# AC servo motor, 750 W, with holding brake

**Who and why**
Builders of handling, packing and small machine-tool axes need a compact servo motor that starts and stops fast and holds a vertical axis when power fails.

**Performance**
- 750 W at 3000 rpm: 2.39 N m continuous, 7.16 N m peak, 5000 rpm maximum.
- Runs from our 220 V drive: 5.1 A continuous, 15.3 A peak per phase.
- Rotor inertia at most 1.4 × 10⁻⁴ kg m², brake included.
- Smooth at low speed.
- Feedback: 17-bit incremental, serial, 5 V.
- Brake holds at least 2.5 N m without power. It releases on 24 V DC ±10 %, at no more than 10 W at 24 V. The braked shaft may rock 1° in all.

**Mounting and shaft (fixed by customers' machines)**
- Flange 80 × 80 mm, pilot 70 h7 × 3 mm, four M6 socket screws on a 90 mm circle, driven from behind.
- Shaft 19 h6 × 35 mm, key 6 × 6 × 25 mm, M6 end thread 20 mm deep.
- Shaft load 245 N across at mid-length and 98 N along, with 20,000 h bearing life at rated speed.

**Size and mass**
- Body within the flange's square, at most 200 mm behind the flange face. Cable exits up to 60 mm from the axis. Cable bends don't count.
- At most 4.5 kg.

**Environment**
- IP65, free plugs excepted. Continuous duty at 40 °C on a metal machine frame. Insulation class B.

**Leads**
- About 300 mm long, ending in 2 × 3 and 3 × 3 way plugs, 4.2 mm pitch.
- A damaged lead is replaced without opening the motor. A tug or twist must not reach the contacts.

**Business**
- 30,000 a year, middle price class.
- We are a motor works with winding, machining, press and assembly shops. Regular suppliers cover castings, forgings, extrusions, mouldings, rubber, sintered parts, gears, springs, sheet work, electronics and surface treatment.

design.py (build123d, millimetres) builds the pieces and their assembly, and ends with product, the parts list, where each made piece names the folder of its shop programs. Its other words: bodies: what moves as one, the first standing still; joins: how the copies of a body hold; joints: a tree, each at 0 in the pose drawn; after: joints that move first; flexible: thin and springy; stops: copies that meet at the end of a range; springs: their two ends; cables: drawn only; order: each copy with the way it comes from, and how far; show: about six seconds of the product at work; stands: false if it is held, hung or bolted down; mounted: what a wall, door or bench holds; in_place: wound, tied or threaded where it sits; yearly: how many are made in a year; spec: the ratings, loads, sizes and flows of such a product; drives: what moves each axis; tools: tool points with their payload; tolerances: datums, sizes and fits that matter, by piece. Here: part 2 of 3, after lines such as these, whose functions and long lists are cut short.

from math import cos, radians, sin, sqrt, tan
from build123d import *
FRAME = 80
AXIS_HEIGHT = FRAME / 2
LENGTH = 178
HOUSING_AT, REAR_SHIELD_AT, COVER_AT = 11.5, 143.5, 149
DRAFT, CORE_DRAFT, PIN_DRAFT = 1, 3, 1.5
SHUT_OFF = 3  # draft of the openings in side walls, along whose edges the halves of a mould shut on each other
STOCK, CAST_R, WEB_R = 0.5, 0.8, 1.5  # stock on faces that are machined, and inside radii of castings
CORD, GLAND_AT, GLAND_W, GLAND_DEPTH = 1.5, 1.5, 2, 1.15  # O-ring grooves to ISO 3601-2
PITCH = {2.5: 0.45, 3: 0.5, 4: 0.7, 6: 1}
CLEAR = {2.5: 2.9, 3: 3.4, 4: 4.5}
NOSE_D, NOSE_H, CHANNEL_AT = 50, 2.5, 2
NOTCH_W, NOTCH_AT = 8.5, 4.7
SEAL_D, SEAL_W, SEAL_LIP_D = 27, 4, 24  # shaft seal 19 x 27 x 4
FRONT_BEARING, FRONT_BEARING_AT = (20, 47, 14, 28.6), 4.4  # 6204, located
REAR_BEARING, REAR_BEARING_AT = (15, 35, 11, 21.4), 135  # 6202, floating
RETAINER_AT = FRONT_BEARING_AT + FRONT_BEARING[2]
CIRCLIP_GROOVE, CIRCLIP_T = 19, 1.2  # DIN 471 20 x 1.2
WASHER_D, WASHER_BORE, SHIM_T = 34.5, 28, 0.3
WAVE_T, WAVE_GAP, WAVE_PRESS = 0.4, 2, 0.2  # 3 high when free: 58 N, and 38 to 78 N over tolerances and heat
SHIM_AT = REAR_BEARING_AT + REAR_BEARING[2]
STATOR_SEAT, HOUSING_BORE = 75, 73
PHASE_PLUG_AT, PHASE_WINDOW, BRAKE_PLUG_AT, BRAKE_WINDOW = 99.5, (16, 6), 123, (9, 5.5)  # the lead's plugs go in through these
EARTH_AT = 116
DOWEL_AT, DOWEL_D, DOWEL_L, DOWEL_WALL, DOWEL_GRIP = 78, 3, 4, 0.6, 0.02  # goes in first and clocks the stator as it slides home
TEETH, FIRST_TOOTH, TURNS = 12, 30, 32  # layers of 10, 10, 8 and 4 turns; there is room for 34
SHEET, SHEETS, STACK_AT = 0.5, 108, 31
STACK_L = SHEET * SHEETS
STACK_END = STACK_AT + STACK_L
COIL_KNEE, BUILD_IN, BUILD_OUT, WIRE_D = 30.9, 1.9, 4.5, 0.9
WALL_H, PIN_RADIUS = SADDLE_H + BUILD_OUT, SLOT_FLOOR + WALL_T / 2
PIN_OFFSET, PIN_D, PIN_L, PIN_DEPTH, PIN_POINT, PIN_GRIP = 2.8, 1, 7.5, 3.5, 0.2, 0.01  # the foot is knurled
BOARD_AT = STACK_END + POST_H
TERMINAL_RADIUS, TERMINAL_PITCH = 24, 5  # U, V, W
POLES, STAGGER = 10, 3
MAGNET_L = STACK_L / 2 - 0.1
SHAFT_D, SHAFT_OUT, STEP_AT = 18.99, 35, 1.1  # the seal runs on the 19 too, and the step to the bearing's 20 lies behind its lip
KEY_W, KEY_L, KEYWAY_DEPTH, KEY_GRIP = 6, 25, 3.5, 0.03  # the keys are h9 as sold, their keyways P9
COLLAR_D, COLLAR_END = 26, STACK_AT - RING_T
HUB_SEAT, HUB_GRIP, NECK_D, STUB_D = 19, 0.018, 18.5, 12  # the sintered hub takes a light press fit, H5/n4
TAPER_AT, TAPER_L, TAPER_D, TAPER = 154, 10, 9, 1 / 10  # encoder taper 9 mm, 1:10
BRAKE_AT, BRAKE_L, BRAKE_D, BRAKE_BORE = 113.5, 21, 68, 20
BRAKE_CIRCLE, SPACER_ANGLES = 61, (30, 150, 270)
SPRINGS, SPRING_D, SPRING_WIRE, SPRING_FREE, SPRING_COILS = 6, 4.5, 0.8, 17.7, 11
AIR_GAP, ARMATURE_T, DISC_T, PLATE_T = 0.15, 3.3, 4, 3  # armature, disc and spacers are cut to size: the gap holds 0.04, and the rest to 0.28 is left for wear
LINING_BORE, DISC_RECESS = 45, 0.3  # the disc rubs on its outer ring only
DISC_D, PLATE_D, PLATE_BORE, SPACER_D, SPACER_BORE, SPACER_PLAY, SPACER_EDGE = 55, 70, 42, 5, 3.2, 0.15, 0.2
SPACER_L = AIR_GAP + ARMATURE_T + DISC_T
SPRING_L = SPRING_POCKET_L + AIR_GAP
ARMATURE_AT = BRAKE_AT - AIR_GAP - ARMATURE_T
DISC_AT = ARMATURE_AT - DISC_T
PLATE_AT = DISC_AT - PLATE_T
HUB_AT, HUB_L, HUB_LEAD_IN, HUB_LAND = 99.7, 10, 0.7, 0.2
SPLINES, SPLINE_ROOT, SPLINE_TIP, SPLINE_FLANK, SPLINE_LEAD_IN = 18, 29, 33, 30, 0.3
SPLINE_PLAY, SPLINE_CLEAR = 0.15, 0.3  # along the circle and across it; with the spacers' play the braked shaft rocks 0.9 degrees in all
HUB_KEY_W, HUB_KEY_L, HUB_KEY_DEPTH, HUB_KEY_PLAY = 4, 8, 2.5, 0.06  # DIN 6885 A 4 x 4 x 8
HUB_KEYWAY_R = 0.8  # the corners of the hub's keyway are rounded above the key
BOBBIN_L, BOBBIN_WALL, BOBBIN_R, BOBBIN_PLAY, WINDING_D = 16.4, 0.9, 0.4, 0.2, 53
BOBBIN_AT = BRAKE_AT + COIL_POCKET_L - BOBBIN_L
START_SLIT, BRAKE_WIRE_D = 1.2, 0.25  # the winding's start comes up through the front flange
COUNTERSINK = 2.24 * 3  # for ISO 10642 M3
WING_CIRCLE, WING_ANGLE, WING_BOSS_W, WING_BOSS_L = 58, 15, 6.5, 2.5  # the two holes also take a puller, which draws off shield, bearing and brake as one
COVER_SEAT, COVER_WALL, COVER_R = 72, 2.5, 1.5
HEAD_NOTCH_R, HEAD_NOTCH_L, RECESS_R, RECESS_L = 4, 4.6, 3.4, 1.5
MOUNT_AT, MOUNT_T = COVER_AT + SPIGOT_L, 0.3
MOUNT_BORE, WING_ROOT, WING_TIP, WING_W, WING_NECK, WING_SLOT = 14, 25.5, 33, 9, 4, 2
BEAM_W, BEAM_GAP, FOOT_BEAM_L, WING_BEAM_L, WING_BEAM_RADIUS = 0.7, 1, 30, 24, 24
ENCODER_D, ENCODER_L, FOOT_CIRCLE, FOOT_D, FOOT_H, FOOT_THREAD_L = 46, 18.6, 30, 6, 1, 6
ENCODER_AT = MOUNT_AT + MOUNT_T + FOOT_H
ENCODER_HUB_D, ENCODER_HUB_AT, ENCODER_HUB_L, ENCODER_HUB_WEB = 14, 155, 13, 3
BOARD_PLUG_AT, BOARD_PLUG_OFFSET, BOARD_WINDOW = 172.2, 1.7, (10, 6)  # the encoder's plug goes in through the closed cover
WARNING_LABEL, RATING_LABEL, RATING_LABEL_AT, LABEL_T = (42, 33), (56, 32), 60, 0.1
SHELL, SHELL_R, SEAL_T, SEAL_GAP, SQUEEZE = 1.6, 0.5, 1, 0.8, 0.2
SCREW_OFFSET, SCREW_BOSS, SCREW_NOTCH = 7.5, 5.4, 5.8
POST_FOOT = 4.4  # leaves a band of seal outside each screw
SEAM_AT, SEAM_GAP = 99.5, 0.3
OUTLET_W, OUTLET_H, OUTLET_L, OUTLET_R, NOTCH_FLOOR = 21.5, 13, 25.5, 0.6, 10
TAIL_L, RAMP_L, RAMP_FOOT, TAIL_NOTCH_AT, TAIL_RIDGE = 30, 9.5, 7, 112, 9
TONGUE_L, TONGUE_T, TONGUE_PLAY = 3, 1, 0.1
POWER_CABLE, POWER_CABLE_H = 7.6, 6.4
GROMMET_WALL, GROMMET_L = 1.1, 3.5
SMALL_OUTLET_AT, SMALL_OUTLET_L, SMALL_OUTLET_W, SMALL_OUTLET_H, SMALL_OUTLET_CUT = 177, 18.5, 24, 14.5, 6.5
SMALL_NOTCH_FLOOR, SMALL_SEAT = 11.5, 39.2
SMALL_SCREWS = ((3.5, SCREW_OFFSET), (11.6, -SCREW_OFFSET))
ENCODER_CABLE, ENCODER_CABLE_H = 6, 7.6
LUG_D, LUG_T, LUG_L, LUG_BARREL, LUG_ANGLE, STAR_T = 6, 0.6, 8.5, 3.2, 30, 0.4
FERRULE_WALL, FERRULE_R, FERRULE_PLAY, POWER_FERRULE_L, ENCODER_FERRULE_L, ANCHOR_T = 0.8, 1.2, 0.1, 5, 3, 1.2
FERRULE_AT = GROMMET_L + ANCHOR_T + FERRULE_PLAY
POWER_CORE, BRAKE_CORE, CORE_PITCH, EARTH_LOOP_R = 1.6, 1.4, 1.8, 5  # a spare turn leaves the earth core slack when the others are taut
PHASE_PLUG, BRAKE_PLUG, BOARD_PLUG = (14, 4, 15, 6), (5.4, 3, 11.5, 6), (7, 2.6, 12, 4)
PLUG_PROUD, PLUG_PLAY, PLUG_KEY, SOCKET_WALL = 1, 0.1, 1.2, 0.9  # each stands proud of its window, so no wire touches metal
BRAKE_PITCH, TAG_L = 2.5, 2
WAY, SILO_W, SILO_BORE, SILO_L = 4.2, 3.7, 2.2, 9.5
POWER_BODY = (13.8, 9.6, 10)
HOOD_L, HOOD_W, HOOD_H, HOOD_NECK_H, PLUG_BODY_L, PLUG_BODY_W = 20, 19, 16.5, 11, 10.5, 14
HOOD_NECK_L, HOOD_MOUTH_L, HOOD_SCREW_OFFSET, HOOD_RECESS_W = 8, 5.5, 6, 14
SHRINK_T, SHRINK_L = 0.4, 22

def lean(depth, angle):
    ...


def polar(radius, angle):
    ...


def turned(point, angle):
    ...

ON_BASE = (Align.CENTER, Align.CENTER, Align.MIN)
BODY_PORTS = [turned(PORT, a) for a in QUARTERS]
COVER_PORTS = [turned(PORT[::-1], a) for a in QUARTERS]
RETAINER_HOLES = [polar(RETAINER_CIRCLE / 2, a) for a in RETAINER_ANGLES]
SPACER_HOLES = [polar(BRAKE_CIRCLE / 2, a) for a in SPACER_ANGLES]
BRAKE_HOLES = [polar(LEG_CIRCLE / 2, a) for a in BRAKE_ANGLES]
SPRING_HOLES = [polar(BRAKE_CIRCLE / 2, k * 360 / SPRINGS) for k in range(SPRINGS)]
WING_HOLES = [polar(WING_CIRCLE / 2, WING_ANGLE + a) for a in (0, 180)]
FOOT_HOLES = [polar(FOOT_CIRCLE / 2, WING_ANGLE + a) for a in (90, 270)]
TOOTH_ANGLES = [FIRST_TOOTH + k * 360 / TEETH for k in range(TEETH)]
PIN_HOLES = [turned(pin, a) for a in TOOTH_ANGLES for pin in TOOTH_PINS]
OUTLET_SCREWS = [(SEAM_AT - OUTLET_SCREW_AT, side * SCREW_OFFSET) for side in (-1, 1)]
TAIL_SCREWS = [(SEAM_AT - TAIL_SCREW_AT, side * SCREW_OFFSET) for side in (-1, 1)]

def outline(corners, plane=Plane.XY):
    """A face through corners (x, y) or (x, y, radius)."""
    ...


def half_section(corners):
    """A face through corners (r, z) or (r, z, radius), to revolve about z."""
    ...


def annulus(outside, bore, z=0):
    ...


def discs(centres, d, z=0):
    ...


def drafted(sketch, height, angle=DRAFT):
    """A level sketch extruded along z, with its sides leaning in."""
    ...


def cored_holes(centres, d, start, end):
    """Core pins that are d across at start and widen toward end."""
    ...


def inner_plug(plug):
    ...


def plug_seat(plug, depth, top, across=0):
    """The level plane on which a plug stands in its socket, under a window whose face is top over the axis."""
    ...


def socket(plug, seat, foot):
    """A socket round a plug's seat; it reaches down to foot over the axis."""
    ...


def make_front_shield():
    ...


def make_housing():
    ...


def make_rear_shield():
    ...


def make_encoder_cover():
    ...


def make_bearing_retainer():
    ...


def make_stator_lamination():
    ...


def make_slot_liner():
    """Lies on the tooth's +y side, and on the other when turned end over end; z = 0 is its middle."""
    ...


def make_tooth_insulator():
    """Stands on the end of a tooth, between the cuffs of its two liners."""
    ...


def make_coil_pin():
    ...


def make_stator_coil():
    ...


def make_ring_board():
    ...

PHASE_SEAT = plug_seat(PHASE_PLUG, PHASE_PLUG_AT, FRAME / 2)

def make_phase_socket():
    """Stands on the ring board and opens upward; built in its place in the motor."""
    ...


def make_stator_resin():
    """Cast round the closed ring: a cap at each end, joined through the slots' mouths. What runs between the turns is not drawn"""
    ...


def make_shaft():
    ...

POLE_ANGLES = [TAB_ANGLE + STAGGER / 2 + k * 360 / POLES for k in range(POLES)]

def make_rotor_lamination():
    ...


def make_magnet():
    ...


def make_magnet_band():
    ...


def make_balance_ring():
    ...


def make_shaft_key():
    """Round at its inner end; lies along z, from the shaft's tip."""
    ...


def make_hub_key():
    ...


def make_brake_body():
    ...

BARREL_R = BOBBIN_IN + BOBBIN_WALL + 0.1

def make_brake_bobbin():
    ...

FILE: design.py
def make_brake_winding():
    with BuildPart() as winding:
        extrude(annulus(WINDING_D, 2 * BARREL_R, BOBBIN_WALL + 0.1), BOBBIN_L - 2 * BOBBIN_WALL - 0.2)
        fillet(winding.edges().filter_by(GeomType.CIRCLE), BOBBIN_R)
    return winding.part


BRAKE_SEAT = plug_seat(BRAKE_PLUG, BRAKE_PLUG_AT, FRAME / 2)
BRAKE_TAGS = [(side * BRAKE_PITCH / 2, WINDING_D / 2 + 1) for side in (-1, 1)]
BRAKE_TAG_AT = BRAKE_PLUG_AT - BRAKE_PLUG[1] / 2 - SOCKET_WALL - TAG_L


def make_brake_socket():
    """Sits on the winding, whose two ends are soldered to its tags; built in its place in the motor."""
    with BuildPart() as body:
        add(socket(BRAKE_PLUG, BRAKE_SEAT, WINDING_D / 2))
        with BuildSketch(Plane.XY.offset(BRAKE_TAG_AT)):
            with Locations(*BRAKE_TAGS):
                Rectangle(0.8, 0.6)
        extrude(amount=TAG_L)
    return body.part


def make_brake_spring():
    with BuildPart() as spring:
        extrude(annulus(SPRING_D, SPRING_D - 2 * SPRING_WIRE), SPRING_L)
    return spring.part


def make_brake_armature():
    with BuildPart() as armature:
        with BuildSketch():
            add(annulus(BRAKE_D, BRAKE_BORE))
            with PolarLocations(BRAKE_CIRCLE / 2 + SPACER_D, len(SPACER_ANGLES), SPACER_ANGLES[0]):
                SlotCenterToCenter(2 * SPACER_D, SPACER_D + SPACER_PLAY, mode=Mode.SUBTRACT)
        extrude(amount=ARMATURE_T)
    return armature.part


def splines(root, tip, play=0):
    """Straight-flanked teeth, as thick as their gaps halfway up; one is on top, over the keyway."""
    middle = (SPLINE_ROOT + SPLINE_TIP) / 4
    half = lambda d: (radians(180 / SPLINES) * middle + play) / 2 + lean(middle - d / 2, SPLINE_FLANK - 90 / SPLINES)
    tooth = [(root / 2, -half(root)), (tip / 2, -half(tip)), (tip / 2, half(tip)), (root / 2, half(root))]
    return outline([turned(corner, 90 + k * 360 / SPLINES) for k in range(SPLINES) for corner in tooth])


def friction_disc_blank():
    with BuildPart() as blank:
        with BuildSketch(Plane.XY.offset(-STOCK)):
            Circle(DISC_D / 2)
            add(splines(SPLINE_ROOT + 2 * SPLINE_CLEAR, SPLINE_TIP + 2 * SPLINE_CLEAR, SPLINE_PLAY), mode=Mode.SUBTRACT)
        extrude(amount=DISC_T + 2 * STOCK)
        chamfer(blank.edges().filter_by(GeomType.CIRCLE).group_by(SortBy.RADIUS)[-1], SPLINE_LEAD_IN + STOCK)
        for face, way in ((-STOCK, 1), (DISC_T + STOCK, -1)):
            add(drafted(discs([(0, 0)], LINING_BORE + 2 * STOCK, face), way * (STOCK + DISC_RECESS), 45), mode=Mode.SUBTRACT)
        # the ends of the teeth are pointed, and find the hub's gaps
        chamfer(blank.edges().filter_by(GeomType.LINE).filter_by(Plane.XY), SPLINE_LEAD_IN)
    return blank.part


def make_friction_disc():
    with BuildPart() as disc:
        add(friction_disc_blank())
        # faced on both sides
        Cylinder(DISC_D, DISC_T, align=ON_BASE, mode=Mode.INTERSECT)
    return disc.part


def make_counter_plate():
    with BuildPart() as plate:
        extrude(annulus(PLATE_D, PLATE_BORE), PLATE_T)
        with Locations(*[Plane((x, y, 0), z_dir=(0, 0, -1)) for x, y in SPACER_HOLES]):
            CounterSinkHole(CLEAR[3] / 2, COUNTERSINK / 2, counter_sink_angle=90)
    return plate.part


def make_brake_spacer():
    with BuildPart() as spacer:
        extrude(annulus(SPACER_D, SPACER_BORE), SPACER_L)
        chamfer(spacer.edges().filter_by(GeomType.CIRCLE).group_by(SortBy.RADIUS)[-1], SPACER_EDGE)
    return spacer.part


HUB_KEYWAY_TOP = HUB_SEAT / 2 - HUB_KEY_DEPTH + HUB_KEY_W + HUB_KEYWAY_R


def hub_keyway():
    with BuildSketch() as keyway:
        RectangleRounded(HUB_KEY_W + HUB_KEY_PLAY, HUB_KEYWAY_TOP, HUB_KEYWAY_R, align=(Align.CENTER, Align.MIN))
    return keyway.sketch


def hub_lead_in():
    """The face of the hub's rear end, from the axis outward: a cone on the teeth that ends in a land."""
    low = HUB_L - HUB_LEAD_IN
    return [(0, HUB_L), (SPLINE_ROOT / 2 + 1, HUB_L), (SPLINE_TIP / 2 - HUB_LAND, low), (SPLINE_TIP, low)]


def make_brake_hub():
    with BuildPart() as hub:
        with BuildSketch():
            add(splines(SPLINE_ROOT, SPLINE_TIP))
            Circle(HUB_SEAT / 2, mode=Mode.SUBTRACT)
            add(hub_keyway(), mode=Mode.SUBTRACT)
        extrude(amount=HUB_L)
        revolve(half_section([*hub_lead_in(), (SPLINE_TIP, 0), (0, 0)]), mode=Mode.INTERSECT)
    return hub.part


# ---- Encoder
def sharp_corners(sketch):
    ends = [(a % 1, b % 0, b @ 0) for wire in sketch.wires() for edges in [wire.order_edges()] for a, b in zip(edges[-1:] + edges[:-1], edges)]
    return [sketch.vertices().sort_by_distance(place)[0] for before, after, place in ends if before.get_angle(after) > 10]


def make_encoder_mount():
    """A flat gimbal, its wings along x: the feet's beams bend along y and the wings' along x. It takes under 70 N/mm across the shaft
    and less along it, but 1500 N m/rad against turning. Its slots set the encoder's zero."""
    foot, pad, inset = FOOT_CIRCLE / 2, FOOT_D / 2 + 0.2, (BEAM_W + BEAM_GAP) / 2
    with BuildPart() as mount:
        with BuildSketch() as flat:
            RectangleRounded(2 * WING_BEAM_RADIUS + BEAM_W, FOOT_CIRCLE + BEAM_W, 2)
            Circle(MOUNT_BORE / 2, mode=Mode.SUBTRACT)
            # slits part the beams from the frame
            with PolarLocations(WING_BEAM_RADIUS - inset, 2):
                SlotOverall(WING_BEAM_L, BEAM_GAP, rotation=90, mode=Mode.SUBTRACT)
            with PolarLocations(foot - inset, 2, 90):
                SlotOverall(FOOT_BEAM_L, BEAM_GAP, rotation=90, mode=Mode.SUBTRACT)
            with PolarLocations(foot, 2, 90):
                Circle(pad + BEAM_GAP, mode=Mode.SUBTRACT)
                Rectangle(BEAM_W, FOOT_BEAM_L)
                Circle(pad)
                Circle(CLEAR[2.5] / 2, mode=Mode.SUBTRACT)
            # wings
            with PolarLocations(WING_BEAM_RADIUS, 2):
                Rectangle(WING_TIP - WING_BEAM_RADIUS, WING_NECK, align=(Align.MIN, Align.CENTER))
            with PolarLocations(WING_ROOT, 2):
                RectangleRounded(WING_TIP - WING_ROOT, WING_W, 2, align=(Align.MIN, Align.CENTER))
            with PolarLocations(WING_CIRCLE / 2, 2):
                SlotCenterToCenter(WING_SLOT, CLEAR[3], rotation=90, mode=Mode.SUBTRACT)
            fillet(sharp_corners(flat), MOUNT_T)
        extrude(amount=MOUNT_T, dir=(0, 0, 1))
    return mount.part


BOARD_SEAT = plug_seat(BOARD_PLUG, BOARD_PLUG_AT - ENCODER_AT, SMALL_SEAT, BOARD_PLUG_OFFSET)


def make_encoder_body():
    with BuildPart() as body:
        Cylinder(ENCODER_D / 2, ENCODER_L, align=ON_BASE)
        chamfer(body.edges().filter_by(GeomType.CIRCLE), 0.6)
        extrude(discs(FOOT_HOLES, FOOT_D), -FOOT_H)
        extrude(discs(FOOT_HOLES, 2.5, -FOOT_H), FOOT_THREAD_L, mode=Mode.SUBTRACT)
        # the hub's bore, the way to its screw, and grooves for the driver
        extrude(discs([(0, 0)], ENCODER_HUB_D + 0.4), ENCODER_HUB_AT + ENCODER_HUB_L + 0.4 - ENCODER_AT, mode=Mode.SUBTRACT)
        extrude(discs([(0, 0)], 7), ENCODER_L, mode=Mode.SUBTRACT)
        extrude(discs([polar(ENCODER_D / 2 + 1, WING_ANGLE + a) for a in (0, 180)], 6), ENCODER_L, mode=Mode.SUBTRACT)
        # keyed five-way socket, under the cover's window
        add(socket(BOARD_PLUG, BOARD_SEAT, ENCODER_D / 2 - 1))
    return body.part


def make_encoder_hub():
    mouth = (TAPER_D - TAPER * (ENCODER_HUB_AT - TAPER_AT)) / 2
    depth = ENCODER_HUB_L - ENCODER_HUB_WEB
    with BuildPart() as hub:
        revolve(half_section([(mouth, 0), (ENCODER_HUB_D / 2, 0), (ENCODER_HUB_D / 2, ENCODER_HUB_L), (CLEAR[3] / 2, ENCODER_HUB_L),
                              (CLEAR[3] / 2, depth), (mouth - TAPER * depth / 2, depth)]))
    return hub.part


# ---- Outlets
# where the cables leave: the power lead by the front, the encoder's by the right corner
POWER_MOUTH = Plane.YZ.offset(OUTLET_L)
SMALL_MOUTH = Plane((SMALL_OUTLET_L - SMALL_OUTLET_CUT / 2, (SMALL_OUTLET_W - SMALL_OUTLET_CUT) / 2, 0), x_dir=(-1, 1, 0), z_dir=(1, 1, 0))


def arch(d, height, mouth):
    """An upright slot, round on top about height."""
    x, rise = polar(d / 2, SHUT_OFF)
    foot = x + lean(height + rise, SHUT_OFF)
    with BuildSketch(mouth) as sketch:
        add(outline([(-foot, 0), (foot, 0), (x, height + rise), (-x, height + rise)]))
        with Locations((0, height)):
            Circle(d / 2)
    return sketch.sketch


def hollow(plan, height, angle=DRAFT):
    """The room under a moulded roof, with its corners rounded."""
    with BuildPart() as room:
        add(drafted(plan, height, angle))
        fillet(room.edges().group_by(Axis.Z)[-1], SHELL_R)
    return room.part


def screw_posts(centres, floor):
    """Posts that press on the seal, with feet that pass through it and stop on the metal."""
    with BuildPart() as posts:
        extrude(discs(centres, POST_FOOT), SEAL_GAP)
        with Locations(*[(x, y, SEAL_GAP) for x, y in centres]):
            Cone(SCREW_BOSS / 2 - 0.15, SCREW_BOSS / 2, floor - 1 - SEAL_GAP, align=ON_BASE)
    return posts.part


def anchor_length(ferrule_l):
    return FERRULE_AT + ferrule_l + FERRULE_PLAY + ANCHOR_T


def anchor_block(cable, ferrule_l, mouth, roof):
    """Hangs from the roof behind the mouth; grommet, ferrule and sheath lie in it."""
    width = cable + 2 * (FERRULE_WALL + FERRULE_PLAY + ANCHOR_T + lean(roof, 2 * DRAFT))
    with BuildSketch(Plane(mouth.from_local_coords((0, roof, 0)), x_dir=mouth.z_dir, z_dir=(0, 0, 1))) as plan:
        Rectangle(anchor_length(ferrule_l) + lean(roof, DRAFT / 2), width, align=(Align.MAX, Align.CENTER))
    return drafted(plan.sketch, SEAL_GAP - roof, DRAFT / 2)


def anchor_pocket(mouth, start, end, width, top):
    """An upright pocket from start to end behind the mouth, open toward the motor."""
    with BuildSketch(Plane(mouth.from_local_coords((0, top, -start)), x_dir=mouth.z_dir, z_dir=(0, 0, 1))) as plan:
        Rectangle(end - start, width, align=(Align.MAX, Align.CENTER))
    with BuildPart() as pocket:
        add(drafted(plan.sketch, -top, -DRAFT / 2))
        fillet(pocket.edges().group_by(Axis.Z)[-1].sort_by(SortBy.LENGTH)[:2], FERRULE_R)
    return pocket.part


def grommet_arch(cable, height, mouth):
    """The opening in an outlet's wall, which squeezes the grommet."""
    return arch(cable + 2 * (GROMMET_WALL - SQUEEZE), height, mouth)


def anchor_rooms(cable, height, ferrule_l, mouth):
    """The grommet's arch with room behind it to bulge, the sheath's arch, and the ferrule's pocket between two ribs."""
    grommet, side = cable + 2 * GROMMET_WALL, cable + 2 * (FERRULE_WALL + FERRULE_PLAY)
    with BuildPart() as rooms:
        extrude(grommet_arch(cable, height, mouth), -GROMMET_L, mouth.z_dir)
        extrude(arch(cable + FERRULE_PLAY, height, mouth), -anchor_length(ferrule_l) - FERRULE_PLAY, mouth.z_dir)
        add(anchor_pocket(mouth, SHELL + 0.3, GROMMET_L, grommet + 2 * SQUEEZE, height + grommet / 2))
        add(anchor_pocket(mouth, FERRULE_AT - FERRULE_PLAY, FERRULE_AT + ferrule_l + FERRULE_PLAY, side, height + side / 2))
    return rooms.part


def box_plan(start, end, inset=0, radius=1):
    """The plan of the power outlet at its rim, from x = start to end."""
    y = OUTLET_W / 2 - inset
    return outline([(start, -y, radius), (end, -y, radius), (end, y, radius), (start, y, radius)], Plane.XY.offset(SEAL_GAP))


def seam_room(start, end, inset):
    """What lies inset under the roof and walls of the power outlet; it tapers, so that outlet and tongue find each other"""
    return hollow(box_plan(start, end, inset, SHELL), OUTLET_H - inset - SEAL_GAP, SHUT_OFF)


def side_notches(centres, width, z, angles=(-90, 90)):
    with BuildSketch(Plane.XY.offset(z)) as sketch:
        for centre, angle in zip(centres, angles):
            with Locations(Location(centre, angle) * Pos(width, 0)):
                SlotCenterToCenter(2 * width, width)
    return sketch.sketch


def power_outlet_outside():
    with BuildPart() as outlet:
        add(drafted(box_plan(-OUTLET_L, OUTLET_L), OUTLET_H - SEAL_GAP))
        fillet(outlet.edges().group_by(Axis.Z)[-1], OUTLET_R)
        split(bisect_by=Plane((SEAM_GAP / 2, 0, OUTLET_H / 2), z_dir=(1, 0, -lean(1, 0.6))))
        add(drafted(side_notches(OUTLET_SCREWS, SCREW_NOTCH, OUTLET_H), NOTCH_FLOOR - OUTLET_H, 2), mode=Mode.SUBTRACT)
    return outlet.part


def make_power_outlet():
    with BuildPart() as outlet:
        add(power_outlet_outside())
        with BuildPart(mode=Mode.SUBTRACT):
            add(seam_room(-OUTLET_L, OUTLET_L - SHELL, SHELL))
            add(drafted(side_notches(OUTLET_SCREWS, SCREW_NOTCH + 2.4, OUTLET_H), NOTCH_FLOOR - SHELL - OUTLET_H, 2), mode=Mode.SUBTRACT)
            add(anchor_block(POWER_CABLE, POWER_FERRULE_L, POWER_MOUTH, OUTLET_H), mode=Mode.SUBTRACT)
        add(screw_posts(OUTLET_SCREWS, NOTCH_FLOOR))
        add(cored_holes(OUTLET_SCREWS, CLEAR[2.5] - 0.2, NOTCH_FLOOR, 0), mode=Mode.SUBTRACT)
        add(anchor_rooms(POWER_CABLE, POWER_CABLE_H, POWER_FERRULE_L, POWER_MOUTH), mode=Mode.SUBTRACT)
    return outlet.part


def tail_ramp(inset):
    """The plane of the sloping rear end, moved in by inset."""
    slope = Vector(RAMP_FOOT - OUTLET_H, 0, RAMP_L).normalized()
    return Plane(Vector(-TAIL_L, 0, RAMP_FOOT) - slope * inset, z_dir=slope)


def tail_notches(inset):
    with BuildSketch(Plane.XY.offset(OUTLET_H)) as sketch:
        for side in (-1, 1):
            with Locations((SEAM_AT - TAIL_NOTCH_AT + inset - TAIL_L / 2, side * (TAIL_RIDGE / 2 - inset + OUTLET_W / 2))):
                RectangleRounded(TAIL_L, OUTLET_W, 1 + inset)
    return sketch.sketch


def brake_lead_cover_outside():
    with BuildPart() as cover:
        add(drafted(box_plan(-TAIL_L, TAIL_L), OUTLET_H - SEAL_GAP))
        fillet(cover.edges().group_by(Axis.Z)[-1], OUTLET_R)
        split(bisect_by=tail_ramp(0), keep=Keep.BOTTOM)
        split(bisect_by=Plane((-SEAM_GAP / 2, 0, OUTLET_H / 2), z_dir=(-1, 0, -lean(1, 0.6))))
        add(drafted(tail_notches(0), NOTCH_FLOOR - OUTLET_H, 2), mode=Mode.SUBTRACT)
        # tongue under the power outlet's roof
        add(seam_room(-2 * TONGUE_L, 2 * TONGUE_L, SHELL + TONGUE_PLAY))
        split(bisect_by=Plane((TONGUE_L, 0, SEAL_GAP), z_dir=(1, 0, lean(1, SHUT_OFF))), keep=Keep.BOTTOM)
    return cover.part


def make_brake_lead_cover():
    with BuildPart() as cover:
        add(brake_lead_cover_outside())
        with BuildPart(mode=Mode.SUBTRACT):
            add(hollow(box_plan(SHELL - TAIL_L, -SHELL, SHELL), OUTLET_H - SHELL - SEAL_GAP))
            split(bisect_by=tail_ramp(SHELL), keep=Keep.BOTTOM)
            add(drafted(tail_notches(1.2), NOTCH_FLOOR - SHELL - OUTLET_H, 2), mode=Mode.SUBTRACT)
            add(seam_room(-2 * TONGUE_L, 2 * TONGUE_L, SHELL + TONGUE_PLAY + TONGUE_T))
        add(screw_posts(TAIL_SCREWS, NOTCH_FLOOR))
        add(cored_holes(TAIL_SCREWS, CLEAR[2.5] - 0.2, NOTCH_FLOOR, 0), mode=Mode.SUBTRACT)
    return cover.part


def small_plan(inset, z):
    """The plan of the encoder outlet; x = 0 is its rear face."""
    y, front, cut = SMALL_OUTLET_W / 2 - inset, SMALL_OUTLET_L - inset, SMALL_OUTLET_CUT - inset * (2 - sqrt(2))
    return outline([(inset, -y, 1), (front - cut, -y, 1), (front, cut - y, 1), (front, y - cut, 1), (front - cut, y, 1), (inset, y, 1)], Plane.XY.offset(z))


def small_notches(inset):
    radius = SCREW_NOTCH / 2 + inset
    with BuildSketch(Plane.XY.offset(SMALL_OUTLET_H)) as sketch:
        with Locations((SMALL_SCREWS[0][0] + radius, SMALL_SCREWS[0][1] - radius)):
            RectangleRounded(5 * radius, 5 * radius, radius, align=(Align.MAX, Align.MIN))
        add(side_notches(SMALL_SCREWS[1:], 2 * radius, 0, [-55]))
    return sketch.sketch


def encoder_outlet_outside():
    with BuildPart() as outlet:
        add(drafted(small_plan(0, SEAL_GAP), SMALL_OUTLET_H - SEAL_GAP))
        fillet(outlet.edges().group_by(Axis.Z)[-1], OUTLET_R)
        add(drafted(small_notches(0), SMALL_NOTCH_FLOOR - SMALL_OUTLET_H, 2), mode=Mode.SUBTRACT)
    return outlet.part


def make_encoder_outlet():
    with BuildPart() as outlet:
        add(encoder_outlet_outside())
        with BuildPart(mode=Mode.SUBTRACT):
            add(hollow(small_plan(SHELL, SEAL_GAP), SMALL_OUTLET_H - SHELL - SEAL_GAP))
            add(drafted(small_notches(1.2), SMALL_NOTCH_FLOOR - SHELL - SMALL_OUTLET_H, 2), mode=Mode.SUBTRACT)
            add(anchor_block(ENCODER_CABLE, ENCODER_FERRULE_L, SMALL_MOUTH, SMALL_OUTLET_H), mode=Mode.SUBTRACT)
        add(screw_posts(SMALL_SCREWS, SMALL_NOTCH_FLOOR))
        add(cored_holes(SMALL_SCREWS, CLEAR[2.5] - 0.2, SMALL_NOTCH_FLOOR, 0), mode=Mode.SUBTRACT)
        add(anchor_rooms(ENCODER_CABLE, ENCODER_CABLE_H, ENCODER_FERRULE_L, SMALL_MOUTH), mode=Mode.SUBTRACT)
    return outlet.part


def outlet_seal(plan, plugs, screws, cable, height, mouth):
    """A flat seal with a window round each plug, and a grommet that fills the outlet's arch and seals the cable."""
    with BuildPart() as seal:
        extrude(plan, SEAL_T, dir=(0, 0, 1))
        with BuildSketch():
            for plug, centre in plugs:
                with Locations(centre):
                    RectangleRounded(plug[1] + 1, plug[0] + 1, 0.8)
            add(discs(screws, POST_FOOT + 0.1))
        extrude(amount=SEAL_T, mode=Mode.SUBTRACT)
        extrude(arch(cable + 2 * GROMMET_WALL, height, mouth.offset(-0.2)), 0.2 - GROMMET_L, mouth.z_dir)
        with BuildSketch(mouth):
            with Locations((0, height)):
                Circle(cable / 2)
        extrude(amount=-GROMMET_L, mode=Mode.SUBTRACT)
    return seal.part


def make_power_seal():
    with BuildSketch() as plan:
        add(Pos(0, 0, -SEAL_GAP) * box_plan(-TAIL_L, OUTLET_L))
        # window round the earth lug
        with Locations(Location((SEAM_AT - EARTH_AT, 0), LUG_ANGLE)):
            Circle(LUG_D / 2 + 0.5, mode=Mode.SUBTRACT)
            RectangleRounded(LUG_L + 0.5, LUG_BARREL + 1, 0.8, align=(Align.MIN, Align.CENTER), mode=Mode.SUBTRACT)
    plugs = [(PHASE_PLUG, (SEAM_AT - PHASE_PLUG_AT, 0)), (BRAKE_PLUG, (SEAM_AT - BRAKE_PLUG_AT, 0))]
    return outlet_seal(plan.sketch, plugs, OUTLET_SCREWS + TAIL_SCREWS, POWER_CABLE, POWER_CABLE_H, POWER_MOUTH)


def make_encoder_seal():
    plugs = [(BOARD_PLUG, (SMALL_OUTLET_AT - BOARD_PLUG_AT, -BOARD_PLUG_OFFSET))]
    return outlet_seal(small_plan(0, 0), plugs, SMALL_SCREWS, ENCODER_CABLE, ENCODER_CABLE_H, SMALL_MOUTH)


def label(size):
    with BuildPart() as film:
        with BuildSketch():
            RectangleRounded(*size, 1.5)
        extrude(amount=LABEL_T)
    return film.part


def make_warning_label():
    return label(WARNING_LABEL)


def make_rating_label():
    return label(RATING_LABEL)


# ---- Bought parts
def bearing_rings(bore, outside, width, shoulder):
    with BuildPart() as inner:
        extrude(annulus(shoulder, bore), width)
    with BuildPart() as outer:
        extrude(annulus(outside, shoulder + 0.6), width)
        chamfer(outer.edges().filter_by(GeomType.CIRCLE).group_by(SortBy.RADIUS)[-1], 0.3)
    return inner.part, outer.part


def make_oil_seal():
    """Lip seal; z = 0 is its outer face."""
    lip, rim = SHAFT_D / 2 - 0.1, SEAL_D / 2 + 0.04
    with BuildPart() as seal:
        revolve(half_section([(lip + 0.6, 0), (lip + 1.4, 0), (lip + 1.7, 0.6), (rim - 1.7, 0.6), (rim - 1.4, 0), (rim, 0), (rim, SEAL_W), (rim - 1.2, SEAL_W),
                              (rim - 1.2, 1.6), (lip + 1.6, 1.6), (lip + 1.6, SEAL_W - 0.4), (lip + 0.6, SEAL_W - 0.4), (lip, SEAL_W - 1.2), (lip + 0.6, 1.2)]))
    return seal.part


def o_ring(seat):
    """Stretched into its groove, and squeezed between the groove's floor and the seat."""
    with BuildPart() as ring:
        Torus((seat - GLAND_DEPTH) / 2, CORD / 2)
    return ring.part


def make_circlip():
    with BuildPart() as clip:
        with BuildSketch():
            with Locations((0, -0.6)):
                Circle(CIRCLIP_GROOVE / 2 + 2)
            with Locations((-2.6, CIRCLIP_GROOVE / 2 + 1.8), (2.6, CIRCLIP_GROOVE / 2 + 1.8)):
                Circle(2)
                Circle(1, mode=Mode.SUBTRACT)
            Circle(CIRCLIP_GROOVE / 2, mode=Mode.SUBTRACT)
            Rectangle(1.4, CIRCLIP_GROOVE, align=(Align.CENTER, Align.MIN), mode=Mode.SUBTRACT)
        extrude(amount=CIRCLIP_T)
    return clip.part


def make_shim():
    with BuildPart() as shim:
        extrude(annulus(WASHER_D, WASHER_BORE), SHIM_T)
    return shim.part


def make_wave_washer():
    """Three waves; drawn a little higher than their gap, not at their free height"""
    rise = WAVE_GAP + WAVE_PRESS - WAVE_T
    rims = [Edge.make_spline([Vector(*polar(d / 2, a), rise * (1 + cos(radians(3 * a))) / 2) for a in range(0, 360, 10)], periodic=True) for d in (WASHER_BORE, WASHER_D)]
    with BuildPart() as washer:
        add(Solid.extrude(Face.make_surface_from_curves(*rims), (0, 0, WAVE_T)))
    return washer.part


def socket_screw(d, length):
    head, key = {3: (5.5, 2.5), 4: (7, 3)}[d]
    with BuildPart() as screw:
        revolve(half_section([(0, -length), (d * 0.39, -length), (d / 2, d * 0.12 - length), (d / 2, 0), (head / 2, 0), (head / 2, d * 0.9), (head * 0.45, d), (0, d)]))
        with BuildSketch(Plane.XY.offset(d)):
            RegularPolygon(key / 2, 6, major_radius=False)
        extrude(amount=-0.55 * d, mode=Mode.SUBTRACT)
    return screw.part


def countersunk_screw(d, length):
    with BuildPart() as screw:
        revolve(half_section([(0, -length), (d * 0.4, -length), (d / 2, d * 0.1 - length), (d / 2, (d - COUNTERSINK) / 2), (COUNTERSINK / 2, 0), (0, 0)]))
        with BuildSketch():
            RegularPolygon(d / 3, 6, major_radius=False)
        extrude(amount=-0.44 * d, mode=Mode.SUBTRACT)
    return screw.part


def pan_screw(d, length):
    head, height = {2.5: (5, 2.1), 3: (5.6, 2.4)}[d]
    with BuildPart() as screw:
        revolve(half_section([(0, -length), (d * 0.39, -length), (d / 2, d * 0.12 - length), (d / 2, 0), (head / 2, 0), (head / 2, height, height / 2), (0, height)]))
        for angle in (0, 90):
            with BuildSketch(Plane.XY.offset(height).rotated((0, 0, angle))):
                Rectangle(d * 1.1, d * 0.24)
            extrude(amount=-0.6 * height, mode=Mode.SUBTRACT)
    return screw.part


def make_earth_lug():
    with BuildPart() as lug:
        with BuildSketch():
            Circle(LUG_D / 2)
            Rectangle(LUG_L, LUG_BARREL - 0.6, align=(Align.MIN, Align.CENTER))
            Circle(1.6, mode=Mode.SUBTRACT)
        extrude(amount=LUG_T)
        with BuildSketch(Plane.YZ.offset(LUG_L)):
            with Locations((0, LUG_BARREL / 2)):
                Circle(LUG_BARREL / 2)
                Circle(LUG_BARREL / 2 - LUG_T, mode=Mode.SUBTRACT)
        extrude(amount=-LUG_L / 2)
    return lug.part


def make_star_washer():
    with BuildPart() as washer:
        with BuildSketch():
            add(annulus(LUG_D, 3.2))
            with PolarLocations(LUG_D / 2, 9):
                Rectangle(1.4, 0.5, mode=Mode.SUBTRACT)
        extrude(amount=STAR_T)
    return washer.part


def make_stator_dowel():
    """A spring pin, as fitted."""
    with BuildPart() as dowel:
        with BuildSketch():
            add(annulus(DOWEL_D + DOWEL_GRIP, DOWEL_D - 2 * DOWEL_WALL))
            Rectangle(DOWEL_D, 0.3, align=(Align.MIN, Align.CENTER), mode=Mode.SUBTRACT)
        extrude(amount=DOWEL_L)
    return dowel.part


def ferrule(cable, length):
    """As crimped; the dents that bite into the sheath are not drawn. z = 0 is the end toward the grommet"""
    with BuildPart() as sleeve:
        with BuildSketch():
            RectangleRounded(cable + 2 * FERRULE_WALL, cable + 2 * FERRULE_WALL, FERRULE_R)
            Circle(cable / 2, mode=Mode.SUBTRACT)
        extrude(amount=-length)
    return sleeve.part


def make_shrink_sleeve():
    with BuildPart() as sleeve:
        extrude(annulus(POWER_CABLE + 2 * SHRINK_T, POWER_CABLE), SHRINK_L)
    return sleeve.part


def silos(plane, across, up):
    with BuildSketch(plane) as sketch:
        with GridLocations(WAY, WAY, across, up):
            RectangleRounded(SILO_W, SILO_W, 0.5)
            Rectangle(SILO_BORE, SILO_BORE, mode=Mode.SUBTRACT)
    return sketch.sketch


def latch(plane, root, top, width):
    """A rocking latch seen from the side: it stands on top at root, its hook reaches forward and its thumb pad back."""
    side = [(-4, 0), (-2, 0), (-2, 1.4), (4, 1.4), (4, 0.4), (6, 1.6), (6, 2.4), (-8.5, 3), (-8.5, 1.8), (-4, 1.4)]
    with BuildPart() as lever:
        extrude(outline([(root + along, top + up) for along, up in side], plane), width / 2, both=True)
    return lever.part

def make_power_plug():
    """z runs from where the cores go in to the mating face; the latch is on the -y side."""
    width, height, length = POWER_BODY
    with BuildPart() as plug:
        Box(*POWER_BODY, align=ON_BASE)
        extrude(silos(Plane.XY.offset(length), 3, 2), SILO_L)
        with BuildSketch():
            with GridLocations(WAY, WAY, 3, 2):
                Rectangle(SILO_W - 0.5, SILO_W - 0.5)
        extrude(amount=length / 2, mode=Mode.SUBTRACT)
        # grips at the four rear corners
        with GridLocations(width - 1, height, 2, 2):
            Box(1, 2, 1.5, align=ON_BASE)
        # latch, with a wide thumb pad
        add(latch(Plane((0, 0, 0), x_dir=(0, 0, 1), z_dir=(1, 0, 0)), length, height / 2, 4.4))
        with Locations((0, -height / 2 - 2.5, 1)):
            Box(6, 1.6, 2, align=ON_BASE)
    return plug.part


def make_encoder_plug():
    """With its screwed hood; x runs from the cable's end to the mating face."""
    neck, mouth, silo_at, top = HOOD_NECK_H / 2, HOOD_H / 2, HOOD_L + PLUG_BODY_L, PLUG_BODY_W / 2
    side = [(0, neck), (HOOD_NECK_L, neck), (HOOD_L - HOOD_MOUTH_L, mouth), (HOOD_L, mouth)]
    with BuildPart() as plug:
        extrude(half_section(side + [(x, -z) for x, z in side[::-1]]), HOOD_W / 2, both=True)
        chamfer(plug.edges().filter_by(lambda e: abs(e.center().Y) > 1), 0.5)
        # the hood's two halves are alike: each has a screw head, a nut, a pocket in its slope and a slot behind its mouth
        for half in (Location(), Rot(180, 0, 0)):
            with BuildSketch(Plane(half).offset(neck)):
                with Locations((HOOD_NECK_L / 2, HOOD_SCREW_OFFSET)):
                    Circle(2.6)
                    Circle(2, mode=Mode.SUBTRACT)
                    Rectangle(2.4, 0.5)
                    Rectangle(0.5, 2.4)
                with Locations((HOOD_NECK_L / 2, -HOOD_SCREW_OFFSET)):
                    RegularPolygon(2.9, 6)
                    Circle(1.2, mode=Mode.SUBTRACT)
            extrude(amount=-1, mode=Mode.SUBTRACT)
            with Locations(half * Pos(HOOD_NECK_L + 0.5, 0, neck)):
                Box(4.5, HOOD_RECESS_W, mouth, align=(Align.MIN, Align.CENTER, Align.MIN), mode=Mode.SUBTRACT)
            with Locations(half * Pos(HOOD_L - 2, 0, mouth)):
                Box(1.5, HOOD_RECESS_W, 2, mode=Mode.SUBTRACT)
        with GridLocations(0, HOOD_W, 1, 2):
            Box(2 * HOOD_L, 0.6, 0.2, mode=Mode.SUBTRACT)
        with Locations((HOOD_L + PLUG_BODY_L / 2, 0)):
            Box(PLUG_BODY_L, PLUG_BODY_W, PLUG_BODY_W)
        extrude(silos(Plane.YZ.offset(silo_at), 3, 3), SILO_L)
        # latch, with a groove between two ribs
        add(latch(Plane.XZ, silo_at, top, 4.4))
        with Locations((silo_at - 2, 0, top + 3)):
            Box(10, 2.4, 1.6, mode=Mode.SUBTRACT)
    return plug.part


# ---- Places
MOTOR = Location(Plane((0, 0, AXIS_HEIGHT), x_dir=(0, -1, 0), z_dir=(-1, 0, 0)))
FLIP = Rot(180, 0, 0)
POWER_OUTLET = Pos(-SEAM_AT, 0, FRAME)
ENCODER_OUTLET = Pos(-SMALL_OUTLET_AT, 0, AXIS_HEIGHT + SMALL_SEAT)
POWER_PLUG = Pos(-81, -52, 20) * Rot(0, 0, 58) * Rot(41, 0, 0) * Rot(0, 0, 18)
SHRINK_SLEEVE = Pos(-141, -34, 5.5) * Rot(0, 0, 9) * Rot(0, 90, 0)
EARTH_LUG = Pos(-EARTH_AT, 0, FRAME + STAR_T) * Rot(0, 0, LUG_ANGLE)
ENCODER_PLUG = Pos(16, 50, HOOD_H / 2) * Rot(0, 0, 3)


def at(depth, angle=0, centre=(0, 0)):
    return MOTOR * Pos(*centre, depth) * Rot(0, 0, angle)


def point(depth, centre=(0, 0)):
    return list(at(depth, 0, centre).position)


if __name__ == "__main__":
    stator_lamination, rotor_lamination = make_stator_lamination(), make_rotor_lamination()
    liner, insulator, pin, coil, magnet = make_slot_liner(), make_tooth_insulator(), make_coil_pin(), make_stator_coil(), make_magnet()
    balance_ring, spring, spacer = make_balance_ring(), make_brake_spring(), make_brake_spacer()
    front_inner, front_outer = bearing_rings(*FRONT_BEARING)
    rear_inner, rear_outer = bearing_rings(*REAR_BEARING)
    body_ring = o_ring(STATOR_SEAT)
    body_screw, cover_screw, brake_screw = socket_screw(4, 16), socket_screw(3, 40), socket_screw(3, 20)
    retainer_screw, plate_screw, wing_screw = pan_screw(3, 20), countersunk_screw(3, 16), socket_screw(3, 6)
    foot_screw, outlet_screw, small_outlet_screw = pan_screw(2.5, 5), pan_screw(2.5, 14), pan_screw(2.5, 16)
    star_washer, gland = make_star_washer(), GLAND_AT + GLAND_W / 2
    assembly = Compound(children=[
        at(HOUSING_AT) * make_housing(),  # Housing-1
        at(0) * make_front_shield(),  # Front shield-1
        at(REAR_SHIELD_AT) * make_rear_shield(),  # Rear shield-1
        at(COVER_AT) * make_encoder_cover(),  # Encoder cover-1
        at(RETAINER_AT) * make_bearing_retainer(),  # Bearing retainer-1
        *[at(STACK_AT + k * SHEET, a) * stator_lamination for a in TOOTH_ANGLES for k in range(SHEETS)],  # Stator lamination
        *[at(STACK_AT + STACK_L / 2, a) * side * liner for a in TOOTH_ANGLES for side in (FLIP, Location())],  # Slot liner
        *[at(STACK_AT, a) * FLIP * insulator for a in TOOTH_ANGLES],  # Tooth insulator
        *[at(STACK_END, a) * insulator for a in TOOTH_ANGLES],  # Tooth insulator
        *[at(STACK_END + WALL_H - PIN_DEPTH, 0, c) * pin for c in PIN_HOLES],  # Coil pin
        *[at(STACK_AT + STACK_L / 2, a) * coil for a in TOOTH_ANGLES],  # Stator coil
        at(BOARD_AT) * make_ring_board(),  # Ring board-1
        at(0) * make_phase_socket(),  # Phase socket-1
        at(0) * make_stator_resin(),  # Stator resin-1
        Pos(-DOWEL_AT, 0, FRAME - DOWEL_L) * make_stator_dowel(),  # Stator dowel-1
        at(0) * make_shaft(),  # Shaft-1
        at(-SHAFT_OUT, 0, (0, SHAFT_D / 2 - KEYWAY_DEPTH)) * make_shaft_key(),  # Shaft key-1
        *[at(STACK_AT + k * SHEET) * rotor_lamination for k in range(SHEETS // 2)],  # Rotor lamination
        *[at(STACK_AT + (k + 1) * SHEET, 180) * FLIP * rotor_lamination for k in range(SHEETS // 2, SHEETS)],  # Rotor lamination
        *[at(STACK_AT, a) * magnet for a in POLE_ANGLES],  # Magnet
        *[at(STACK_END - MAGNET_L, a - STAGGER) * magnet for a in POLE_ANGLES],  # Magnet
        at(STACK_AT) * make_magnet_band(),  # Magnet band-1
        *[at(depth) * balance_ring for depth in (COLLAR_END, STACK_END)],  # Balance ring
        at(FRONT_BEARING_AT) * front_inner,  # Front bearing inner ring-1
        at(FRONT_BEARING_AT) * front_outer,  # Front bearing outer ring-1
        at(REAR_BEARING_AT) * rear_inner,  # Rear bearing inner ring-1
        at(REAR_BEARING_AT) * rear_outer,  # Rear bearing outer ring-1
        at(FRONT_BEARING_AT - CIRCLIP_T) * make_circlip(),  # Circlip-1
        at(SHIM_AT) * make_shim(),  # Shim-1
        at(SHIM_AT + SHIM_T) * make_wave_washer(),  # Wave washer-1
        at(-NOSE_H) * make_oil_seal(),  # Oil seal-1
        *[at(depth) * body_ring for depth in (HOUSING_AT + gland, REAR_SHIELD_AT - gland)],  # Housing O-ring
        at(COVER_AT + gland) * o_ring(COVER_SEAT),  # Cover O-ring-1
        at(HUB_AT) * make_brake_hub(),  # Brake hub-1
        at(HUB_AT + HUB_L / 2, 0, (0, HUB_SEAT / 2 - HUB_KEY_DEPTH)) * make_hub_key(),  # Hub key-1
        at(BRAKE_AT) * make_brake_body(),  # Brake body-1
        at(BOBBIN_AT) * make_brake_bobbin(),  # Brake bobbin-1
        at(BOBBIN_AT) * make_brake_winding(),  # Brake winding-1
        at(0) * make_brake_socket(),  # Brake socket-1
        *[at(BRAKE_AT - AIR_GAP, 0, c) * spring for c in SPRING_HOLES],  # Brake spring
        at(ARMATURE_AT) * make_brake_armature(),  # Brake armature-1
        at(DISC_AT) * make_friction_disc(),  # Friction disc-1
        at(PLATE_AT) * make_counter_plate(),  # Counter plate-1
        *[at(DISC_AT, 0, c) * spacer for c in SPACER_HOLES],  # Brake spacer
        at(MOUNT_AT, WING_ANGLE) * make_encoder_mount(),  # Encoder mount-1
        at(ENCODER_AT) * make_encoder_body(),  # Encoder body-1
        at(ENCODER_HUB_AT) * make_encoder_hub(),  # Encoder hub-1
        at(ENCODER_AT) * BOARD_SEAT.location * inner_plug(BOARD_PLUG),  # Board plug-1
        at(0) * PHASE_SEAT.location * inner_plug(PHASE_PLUG),  # Phase plug-1
        at(0) * BRAKE_SEAT.location * inner_plug(BRAKE_PLUG),  # Brake plug-1
        POWER_OUTLET * make_power_seal(),  # Power seal-1
        POWER_OUTLET * make_power_outlet(),  # Power outlet-1
        POWER_OUTLET * make_brake_lead_cover(),  # Brake lead cover-1
        ENCODER_OUTLET * make_encoder_seal(),  # Encoder seal-1
        ENCODER_OUTLET * make_encoder_outlet(),  # Encoder outlet-1
        EARTH_LUG * make_earth_lug(),  # Earth lug-1
        *[Pos(-EARTH_AT, 0, FRAME + z) * star_washer for z in (0, STAR_T + LUG_T)],  # Star washer
        POWER_OUTLET * POWER_MOUTH.location * Pos(0, POWER_CABLE_H, -FERRULE_AT) * ferrule(POWER_CABLE, POWER_FERRULE_L),  # Power ferrule-1
        ENCODER_OUTLET * SMALL_MOUTH.location * Pos(0, ENCODER_CABLE_H, -FERRULE_AT) * ferrule(ENCODER_CABLE, ENCODER_FERRULE_L),  # Encoder ferrule-1
        SHRINK_SLEEVE * make_shrink_sleeve(),  # Shrink sleeve-1
        POWER_PLUG * make_power_plug(),  # Power plug-1
        ENCODER_PLUG * make_encoder_plug(),  # Encoder plug-1
        at(LENGTH) * make_warning_label(),  # Warning label-1
        Pos(-RATING_LABEL_AT, FRAME / 2, AXIS_HEIGHT) * Rot(-90, 0, 0) * make_rating_label(),  # Rating label-1
        *[at(NOTCH_AT, 0, c) * FLIP * body_screw for c in BODY_PORTS],  # Body screw
        *[at(COVER_AT, 0, c) * body_screw for c in BODY_PORTS],  # Body screw
        *[at(LENGTH - RECESS_L, 0, c) * cover_screw for c in COVER_PORTS],  # Cover screw
        *[at(CHANNEL_AT, 0, c) * FLIP * retainer_screw for c in RETAINER_HOLES],  # Retainer screw
        *[at(PLATE_AT, 0, c) * FLIP * plate_screw for c in SPACER_HOLES],  # Plate screw
        *[at(COVER_AT, 0, c) * brake_screw for c in BRAKE_HOLES],  # Brake screw
        *[at(MOUNT_AT + MOUNT_T, 0, c) * wing_screw for c in WING_HOLES],  # Wing screw
        *[at(MOUNT_AT, 0, c) * FLIP * foot_screw for c in FOOT_HOLES],  # Foot screw
        at(ENCODER_HUB_AT + ENCODER_HUB_L) * socket_screw(3, 10),  # Centre screw-1
        Pos(-EARTH_AT, 0, FRAME + LUG_T + 2 * STAR_T) * pan_screw(3, 5),  # Earth screw-1
        *[POWER_OUTLET * Pos(*c, NOTCH_FLOOR) * outlet_screw for c in OUTLET_SCREWS + TAIL_SCREWS],  # Outlet screw
        *[ENCODER_OUTLET * Pos(*c, SMALL_NOTCH_FLOOR) * small_outlet_screw for c in SMALL_SCREWS],  # Encoder outlet screw
    ])


def copies(name, count, first=1):
    return [f"{name}-{k}" for k in range(first, first + count)]


def made(name, material, finish, **more):
    return {name: {"folder": name.lower().replace(" ", "_"), "material": material, "finish": finish, **more}}


def tapped(d, centre, start, end):
    return {"male": False, "d": d, "pitch": PITCH[d], "from": [*centre, start], "to": [*centre, end]}


def fit(d, z, nominal, low, high):
    """A round face that is drawn d across, held between the limits of its nominal size."""
    return {"at": [0, -d / 2, z], "size": [round(nominal + limit - d, 3) for limit in (low, high)]}


def seated(radius, z, *fits):
    """A piece that seats on its face at z, and is centred by the first of its fits."""
    return {"datums": [[0, -radius, z], fits[0]["at"]], "features": list(fits)}


def thickness(radius, size, within):
    """Both faces of a flat piece, each held within so much of its place."""
    return {"features": [{"at": [0, radius, z], "place": within} for z in (0, size)]}


def sealing_screw(d, length):
    return {"bought": f"sealing screw M{d}x{length}, pan head as ISO 7045, O-ring under the head, locking patch", "material": "steel", "finish": "blackened steel",
            "threads": [{"male": True, "d": d, "pitch": PITCH[d], "from": [0, 0, 0], "to": [0, 0, -length]}]}


def run(d, finish, *points):
    """A cable through (place, heading) pairs."""
    return {"d": d, "finish": finish, "through": [["frame", list(place), list(heading)] for place, heading in points]}


FRONT, REAR, UP, DOWN = [1, 0, 0], [-1, 0, 0], [0, 0, 1], [0, 0, -1]
SEGMENTS, ROTOR_STACK = [copies("Stator lamination", SHEETS, 1 + k * SHEETS) for k in range(TEETH)], copies("Rotor lamination", SHEETS)
LINERS, COILS, PINS = copies("Slot liner", 2 * TEETH), copies("Stator coil", TEETH), copies("Coil pin", 2 * TEETH)
FRONT_INSULATORS, REAR_INSULATORS = copies("Tooth insulator", TEETH), copies("Tooth insulator", TEETH, TEETH + 1)
MAGNETS, SPACERS, BRAKE_SPRINGS = copies("Magnet", 2 * POLES), copies("Brake spacer", 3), copies("Brake spring", SPRINGS)
ENCODER = "incremental servo encoder 46 mm, 17 bit serial, 5 V 0.1 A, taper 9 mm"
SHEATH_END, CABLE_Z = OUTLET_L - SEAM_AT - anchor_length(POWER_FERRULE_L) - 2, FRAME + POWER_CABLE_H
SMALL_EXIT, SMALL_WAY = ENCODER_OUTLET.position + SMALL_MOUTH.origin + (0, 0, ENCODER_CABLE_H), SMALL_MOUTH.z_dir
SMALL_SHEATH_END = SMALL_EXIT - SMALL_WAY * anchor_length(ENCODER_FERRULE_L)
SLEEVE_WAY, PLUG_TOP = SHRINK_SLEEVE.z_axis.direction, FRAME + PLUG_PROUD
SLEEVE_END = SHRINK_SLEEVE.position + SLEEVE_WAY * SHRINK_L


def phase_core(side, finish):
    """From the sheath down into the phase plug."""
    y, bend = side * TERMINAL_PITCH, CABLE_Z - PLUG_TOP
    return run(POWER_CORE, finish, ((SHEATH_END, side * CORE_PITCH, CABLE_Z), REAR), ((bend - PHASE_PLUG_AT, y - side * 1.4, CABLE_Z), (-1, side * 0.4, 0)),
               ((-PHASE_PLUG_AT, y, PLUG_TOP), DOWN))


def brake_core(side, finish):
    """From the sheath over the earth core's turn, and down into the brake plug."""
    y, high, bend = side * BRAKE_PITCH / 2, CABLE_Z + 2.6, 10
    return run(BRAKE_CORE, finish, ((SHEATH_END, (side - 1) * BRAKE_CORE * 0.55, CABLE_Z + CORE_PITCH), REAR), ((-PHASE_PLUG_AT, y, high), REAR),
               ((bend - BRAKE_PLUG_AT, y, high - 0.5), (-1, 0, -0.2)), ((-BRAKE_PLUG_AT, y, PLUG_TOP), DOWN))


def earth_core():
    """From the sheath over the phase plug, once round, and into the lug."""
    mouth, high = EARTH_LUG * Pos(LUG_L, 0, LUG_BARREL / 2), CABLE_Z + CORE_PITCH
    centre, angles = mouth.position - mouth.y_axis.direction * EARTH_LOOP_R, [90, 180, 270, 360, 450 + LUG_ANGLE]
    fall = lambda angle: (high - centre.Z) * (angles[-1] - angle) / (angles[-1] - angles[0])
    turn = [(centre + (*polar(EARTH_LOOP_R, a), fall(a)), (*polar(1, a + 90), -0.2 * (angles[0] < a < angles[-1]))) for a in angles]
    return run(POWER_CORE, "green plastic", ((SHEATH_END, CORE_PITCH, high), REAR), *turn)


def loose_core(column, row, finish):
    """From the shrink sleeve into its way in the power plug."""
    way = [(POWER_PLUG * Pos(column * WAY, row * WAY / 2, z)).position for z in (0, POWER_BODY[2] / 2)]
    return run(POWER_CORE, finish, (SLEEVE_END + Vector(0, column, row / 2) * CORE_PITCH, SLEEVE_WAY), *[(place, POWER_PLUG.z_axis.direction) for place in way])


def segment_steps(k):
    """A segment is stacked, insulated and wound on its own."""
    sheets, across = SEGMENTS[k], at(0, TOOTH_ANGLES[k]).y_axis.direction
    return [{"put": [sheets[0]]}, *[{"put": [sheet], "from": REAR, "travel": 2} for sheet in sheets[1:]],
            {"put": [FRONT_INSULATORS[k]], "from": FRONT, "travel": 5},
            {"put": [REAR_INSULATORS[k]], "from": REAR, "travel": 5},
            {"put": PINS[2 * k:2 * k + 2], "from": REAR, "travel": 8},
            {"put": [LINERS[2 * k]], "from": list(-across), "travel": 10},
            {"put": [LINERS[2 * k + 1]], "from": list(across), "travel": 10},
            {"put": [COILS[k]], "in_place": "wound"}]


product = {
    "name": "AC servo motor 750 W with brake",
    "yearly": 30000,
    "pieces": {
        **made("Housing", "aluminium 6063-T6", "black paint"),
        **made("Front shield", "aluminium A380", "black paint"),  # its flange face and pilot are masked and stay bright
        **made("Rear shield", "aluminium A380", "black paint"),
        **made("Encoder cover", "aluminium A380", "black paint"),
        **made("Bearing retainer", "structural steel S355", "zinc steel"),
        **made("Stator lamination", "electrical steel M400-50A", "steel"),
        **made("Slot liner", "PET", "white plastic"),  # biaxially oriented film, class B as the motor
        **made("Tooth insulator", "PBT-GF30 V0", "black plastic"),
        **made("Coil pin", "brass C260", "tin"),
        **made("Ring board", "FR4", "green"),
        **made("Shaft", "steel C45", "steel"),
        **made("Rotor lamination", "electrical steel M400-50A", "steel"),
        **made("Balance ring", "aluminium 6061-T6", "aluminium"),
        **made("Brake hub", "sintered steel", "steel"),
        **made("Brake body", "sintered steel", "steel"),
        **made("Brake bobbin", "PBT-GF30 V0", "white plastic"),
        **made("Brake spring", "spring steel", "steel"),
        **made("Brake armature", "steel DC01", "steel"),
        **made("Friction disc", "bakelite", "#5a4632 plastic"),
        **made("Counter plate", "steel DC01", "steel"),
        **made("Brake spacer", "free-cutting steel 11SMnPb30", "steel"),
        **made("Encoder mount", "stainless spring steel 301", "stainless steel"),
        **made("Power seal", "rubber NBR", "black rubber"),
        **made("Power outlet", "PBT-GF30 V0", "black plastic"),
        **made("Brake lead cover", "PBT-GF30 V0", "black plastic"),
        **made("Encoder seal", "rubber NBR", "black rubber"),
        **made("Encoder outlet", "PBT-GF30 V0", "black plastic"),
        **made("Warning label", "PET", "white plastic"),
        **made("Rating label", "PET", "#c8cacc plastic"),
        # both windings are wound in place from bought wire, and drawn as solid packs
        "Stator coil": {"bought": f"enamelled copper wire {WIRE_D} mm, class F, wound to {TURNS} turns", "material": "copper", "finish": "copper", "grams": 26},
        "Brake winding": {"bought": f"enamelled copper wire {BRAKE_WIRE_D} mm, class F, wound to 1400 turns and taped: 70 ohm, 24 V 8.2 W", "material": "copper", "finish": "copper", "grams": 87},
        "Stator resin": {"bought": "filled epoxy casting resin, class F, cast under vacuum", "material": "epoxy", "finish": "#3a2f28 plastic", "grams": 70},
        "Magnet": {"bought": "NdFeB arc magnet N45SH 10 x 3.5 x 26.9, nickel-plated", "material": "steel", "finish": "nickel", "grams": 5.8},
        "Magnet band": {"bought": "glass-fibre banding tape with epoxy", "material": "glass fibre", "finish": "#d8cf9a plastic", "grams": 3.3},
        # both bearings are sealed and greased for life; balls and seals are drawn with the outer ring
        "Front bearing inner ring": {"bought": "BEARING 6204"},
        "Front bearing outer ring": {"bought": "BEARING 6204"},
        "Rear bearing inner ring": {"bought": "BEARING 6202"},
        "Rear bearing outer ring": {"bought": "BEARING 6202"},
        "Circlip": {"bought": "circlip DIN 471 20 x 1.2", "material": "spring steel", "finish": "blackened steel", "flexible": True},
        "Shim": {"bought": "bearing shim 28 x 34.5 x 0.3", "material": "spring steel", "finish": "steel"},
        "Wave washer": {"bought": "wave spring washer for bearing 6202, 28 x 34.5 x 0.4, 3 high when free", "material": "spring steel", "finish": "blackened steel", "flexible": True},
        "Oil seal": {"bought": "shaft seal 19 x 27 x 4 FKM", "material": "rubber FKM", "finish": "#6e3b33 rubber", "flexible": True},
        "Housing O-ring": {"bought": "ORING 72x1.5", "material": "rubber NBR"},
        "Cover O-ring": {"bought": "ORING 69x1.5", "material": "rubber NBR"},
        "Shaft key": {"bought": "parallel key DIN 6885 6 x 6 x 25, one end round", "material": "steel C45", "finish": "steel"},
        "Hub key": {"bought": "parallel key DIN 6885 A 4 x 4 x 8", "material": "steel C45", "finish": "steel"},
        "Encoder body": {"bought": ENCODER, "material": "aluminium", "finish": "dark grey plastic", "grams": 55,
                         "threads": [tapped(2.5, c, -FOOT_H, FOOT_THREAD_L - FOOT_H) for c in FOOT_HOLES]},
        "Encoder hub": {"bought": ENCODER, "material": "stainless steel 303", "finish": "stainless steel", "grams": 14},
        "Board plug": {"bought": "keyed wire-to-board plug, 5 ways, pitch 1.25", "material": "PA6", "finish": "white plastic", "grams": 0.2},
        # the sockets sit on the windings, so they and their plugs bear class B's heat
        "Phase socket": {"bought": "keyed wire-to-board socket, right-angled, 3 ways, pitch 5, 400 V 16 A, to 130 C", "material": "PBT-GF30 V0", "finish": "white plastic", "grams": 1},
        "Phase plug": {"bought": "keyed wire-to-board plug, 3 ways, pitch 5, 400 V 16 A, to 130 C", "material": "PBT-GF30 V0", "finish": "white plastic", "grams": 1},
        "Brake socket": {"bought": "keyed socket with solder tags, 2 ways, pitch 2.5, 250 V 3 A, to 130 C", "material": "PBT-GF30 V0", "finish": "white plastic", "grams": 0.4},
        "Brake plug": {"bought": "keyed plug, 2 ways, pitch 2.5, 250 V 3 A, to 130 C", "material": "PBT-GF30 V0", "finish": "white plastic", "grams": 0.3},
        "Earth lug": {"bought": "crimp ring terminal M3 for 0.75 mm2", "material": "copper", "finish": "tin"},
        "Star washer": {"bought": "serrated lock washer DIN 6798 A 3.2", "material": "spring steel", "finish": "zinc steel"},  # one bites through the paint, one locks the screw
        "Power ferrule": {"bought": "strain-relief crimp ferrule for cable 7.6, 5 long", "material": "brass C260", "finish": "tin"},
        "Encoder ferrule": {"bought": "strain-relief crimp ferrule for cable 6, 3 long", "material": "brass C260", "finish": "tin"},
        "Shrink sleeve": {"bought": "heat-shrink sleeve 9.5 x 22", "material": "rubber EPDM", "finish": "black rubber"},
        "Stator dowel": {"bought": "spring pin ISO 8752 3 x 4", "material": "spring steel", "finish": "blackened steel"},
        "Power plug": {"bought": "keyed plug 2 x 3 ways, pitch 4.2, 600 V 13 A", "material": "PA6", "finish": "black plastic", "grams": 5},
        "Encoder plug": {"bought": "keyed plug 3 x 3 ways, pitch 4.2, with strain-relief hood", "material": "PA6", "finish": "black plastic", "grams": 9},
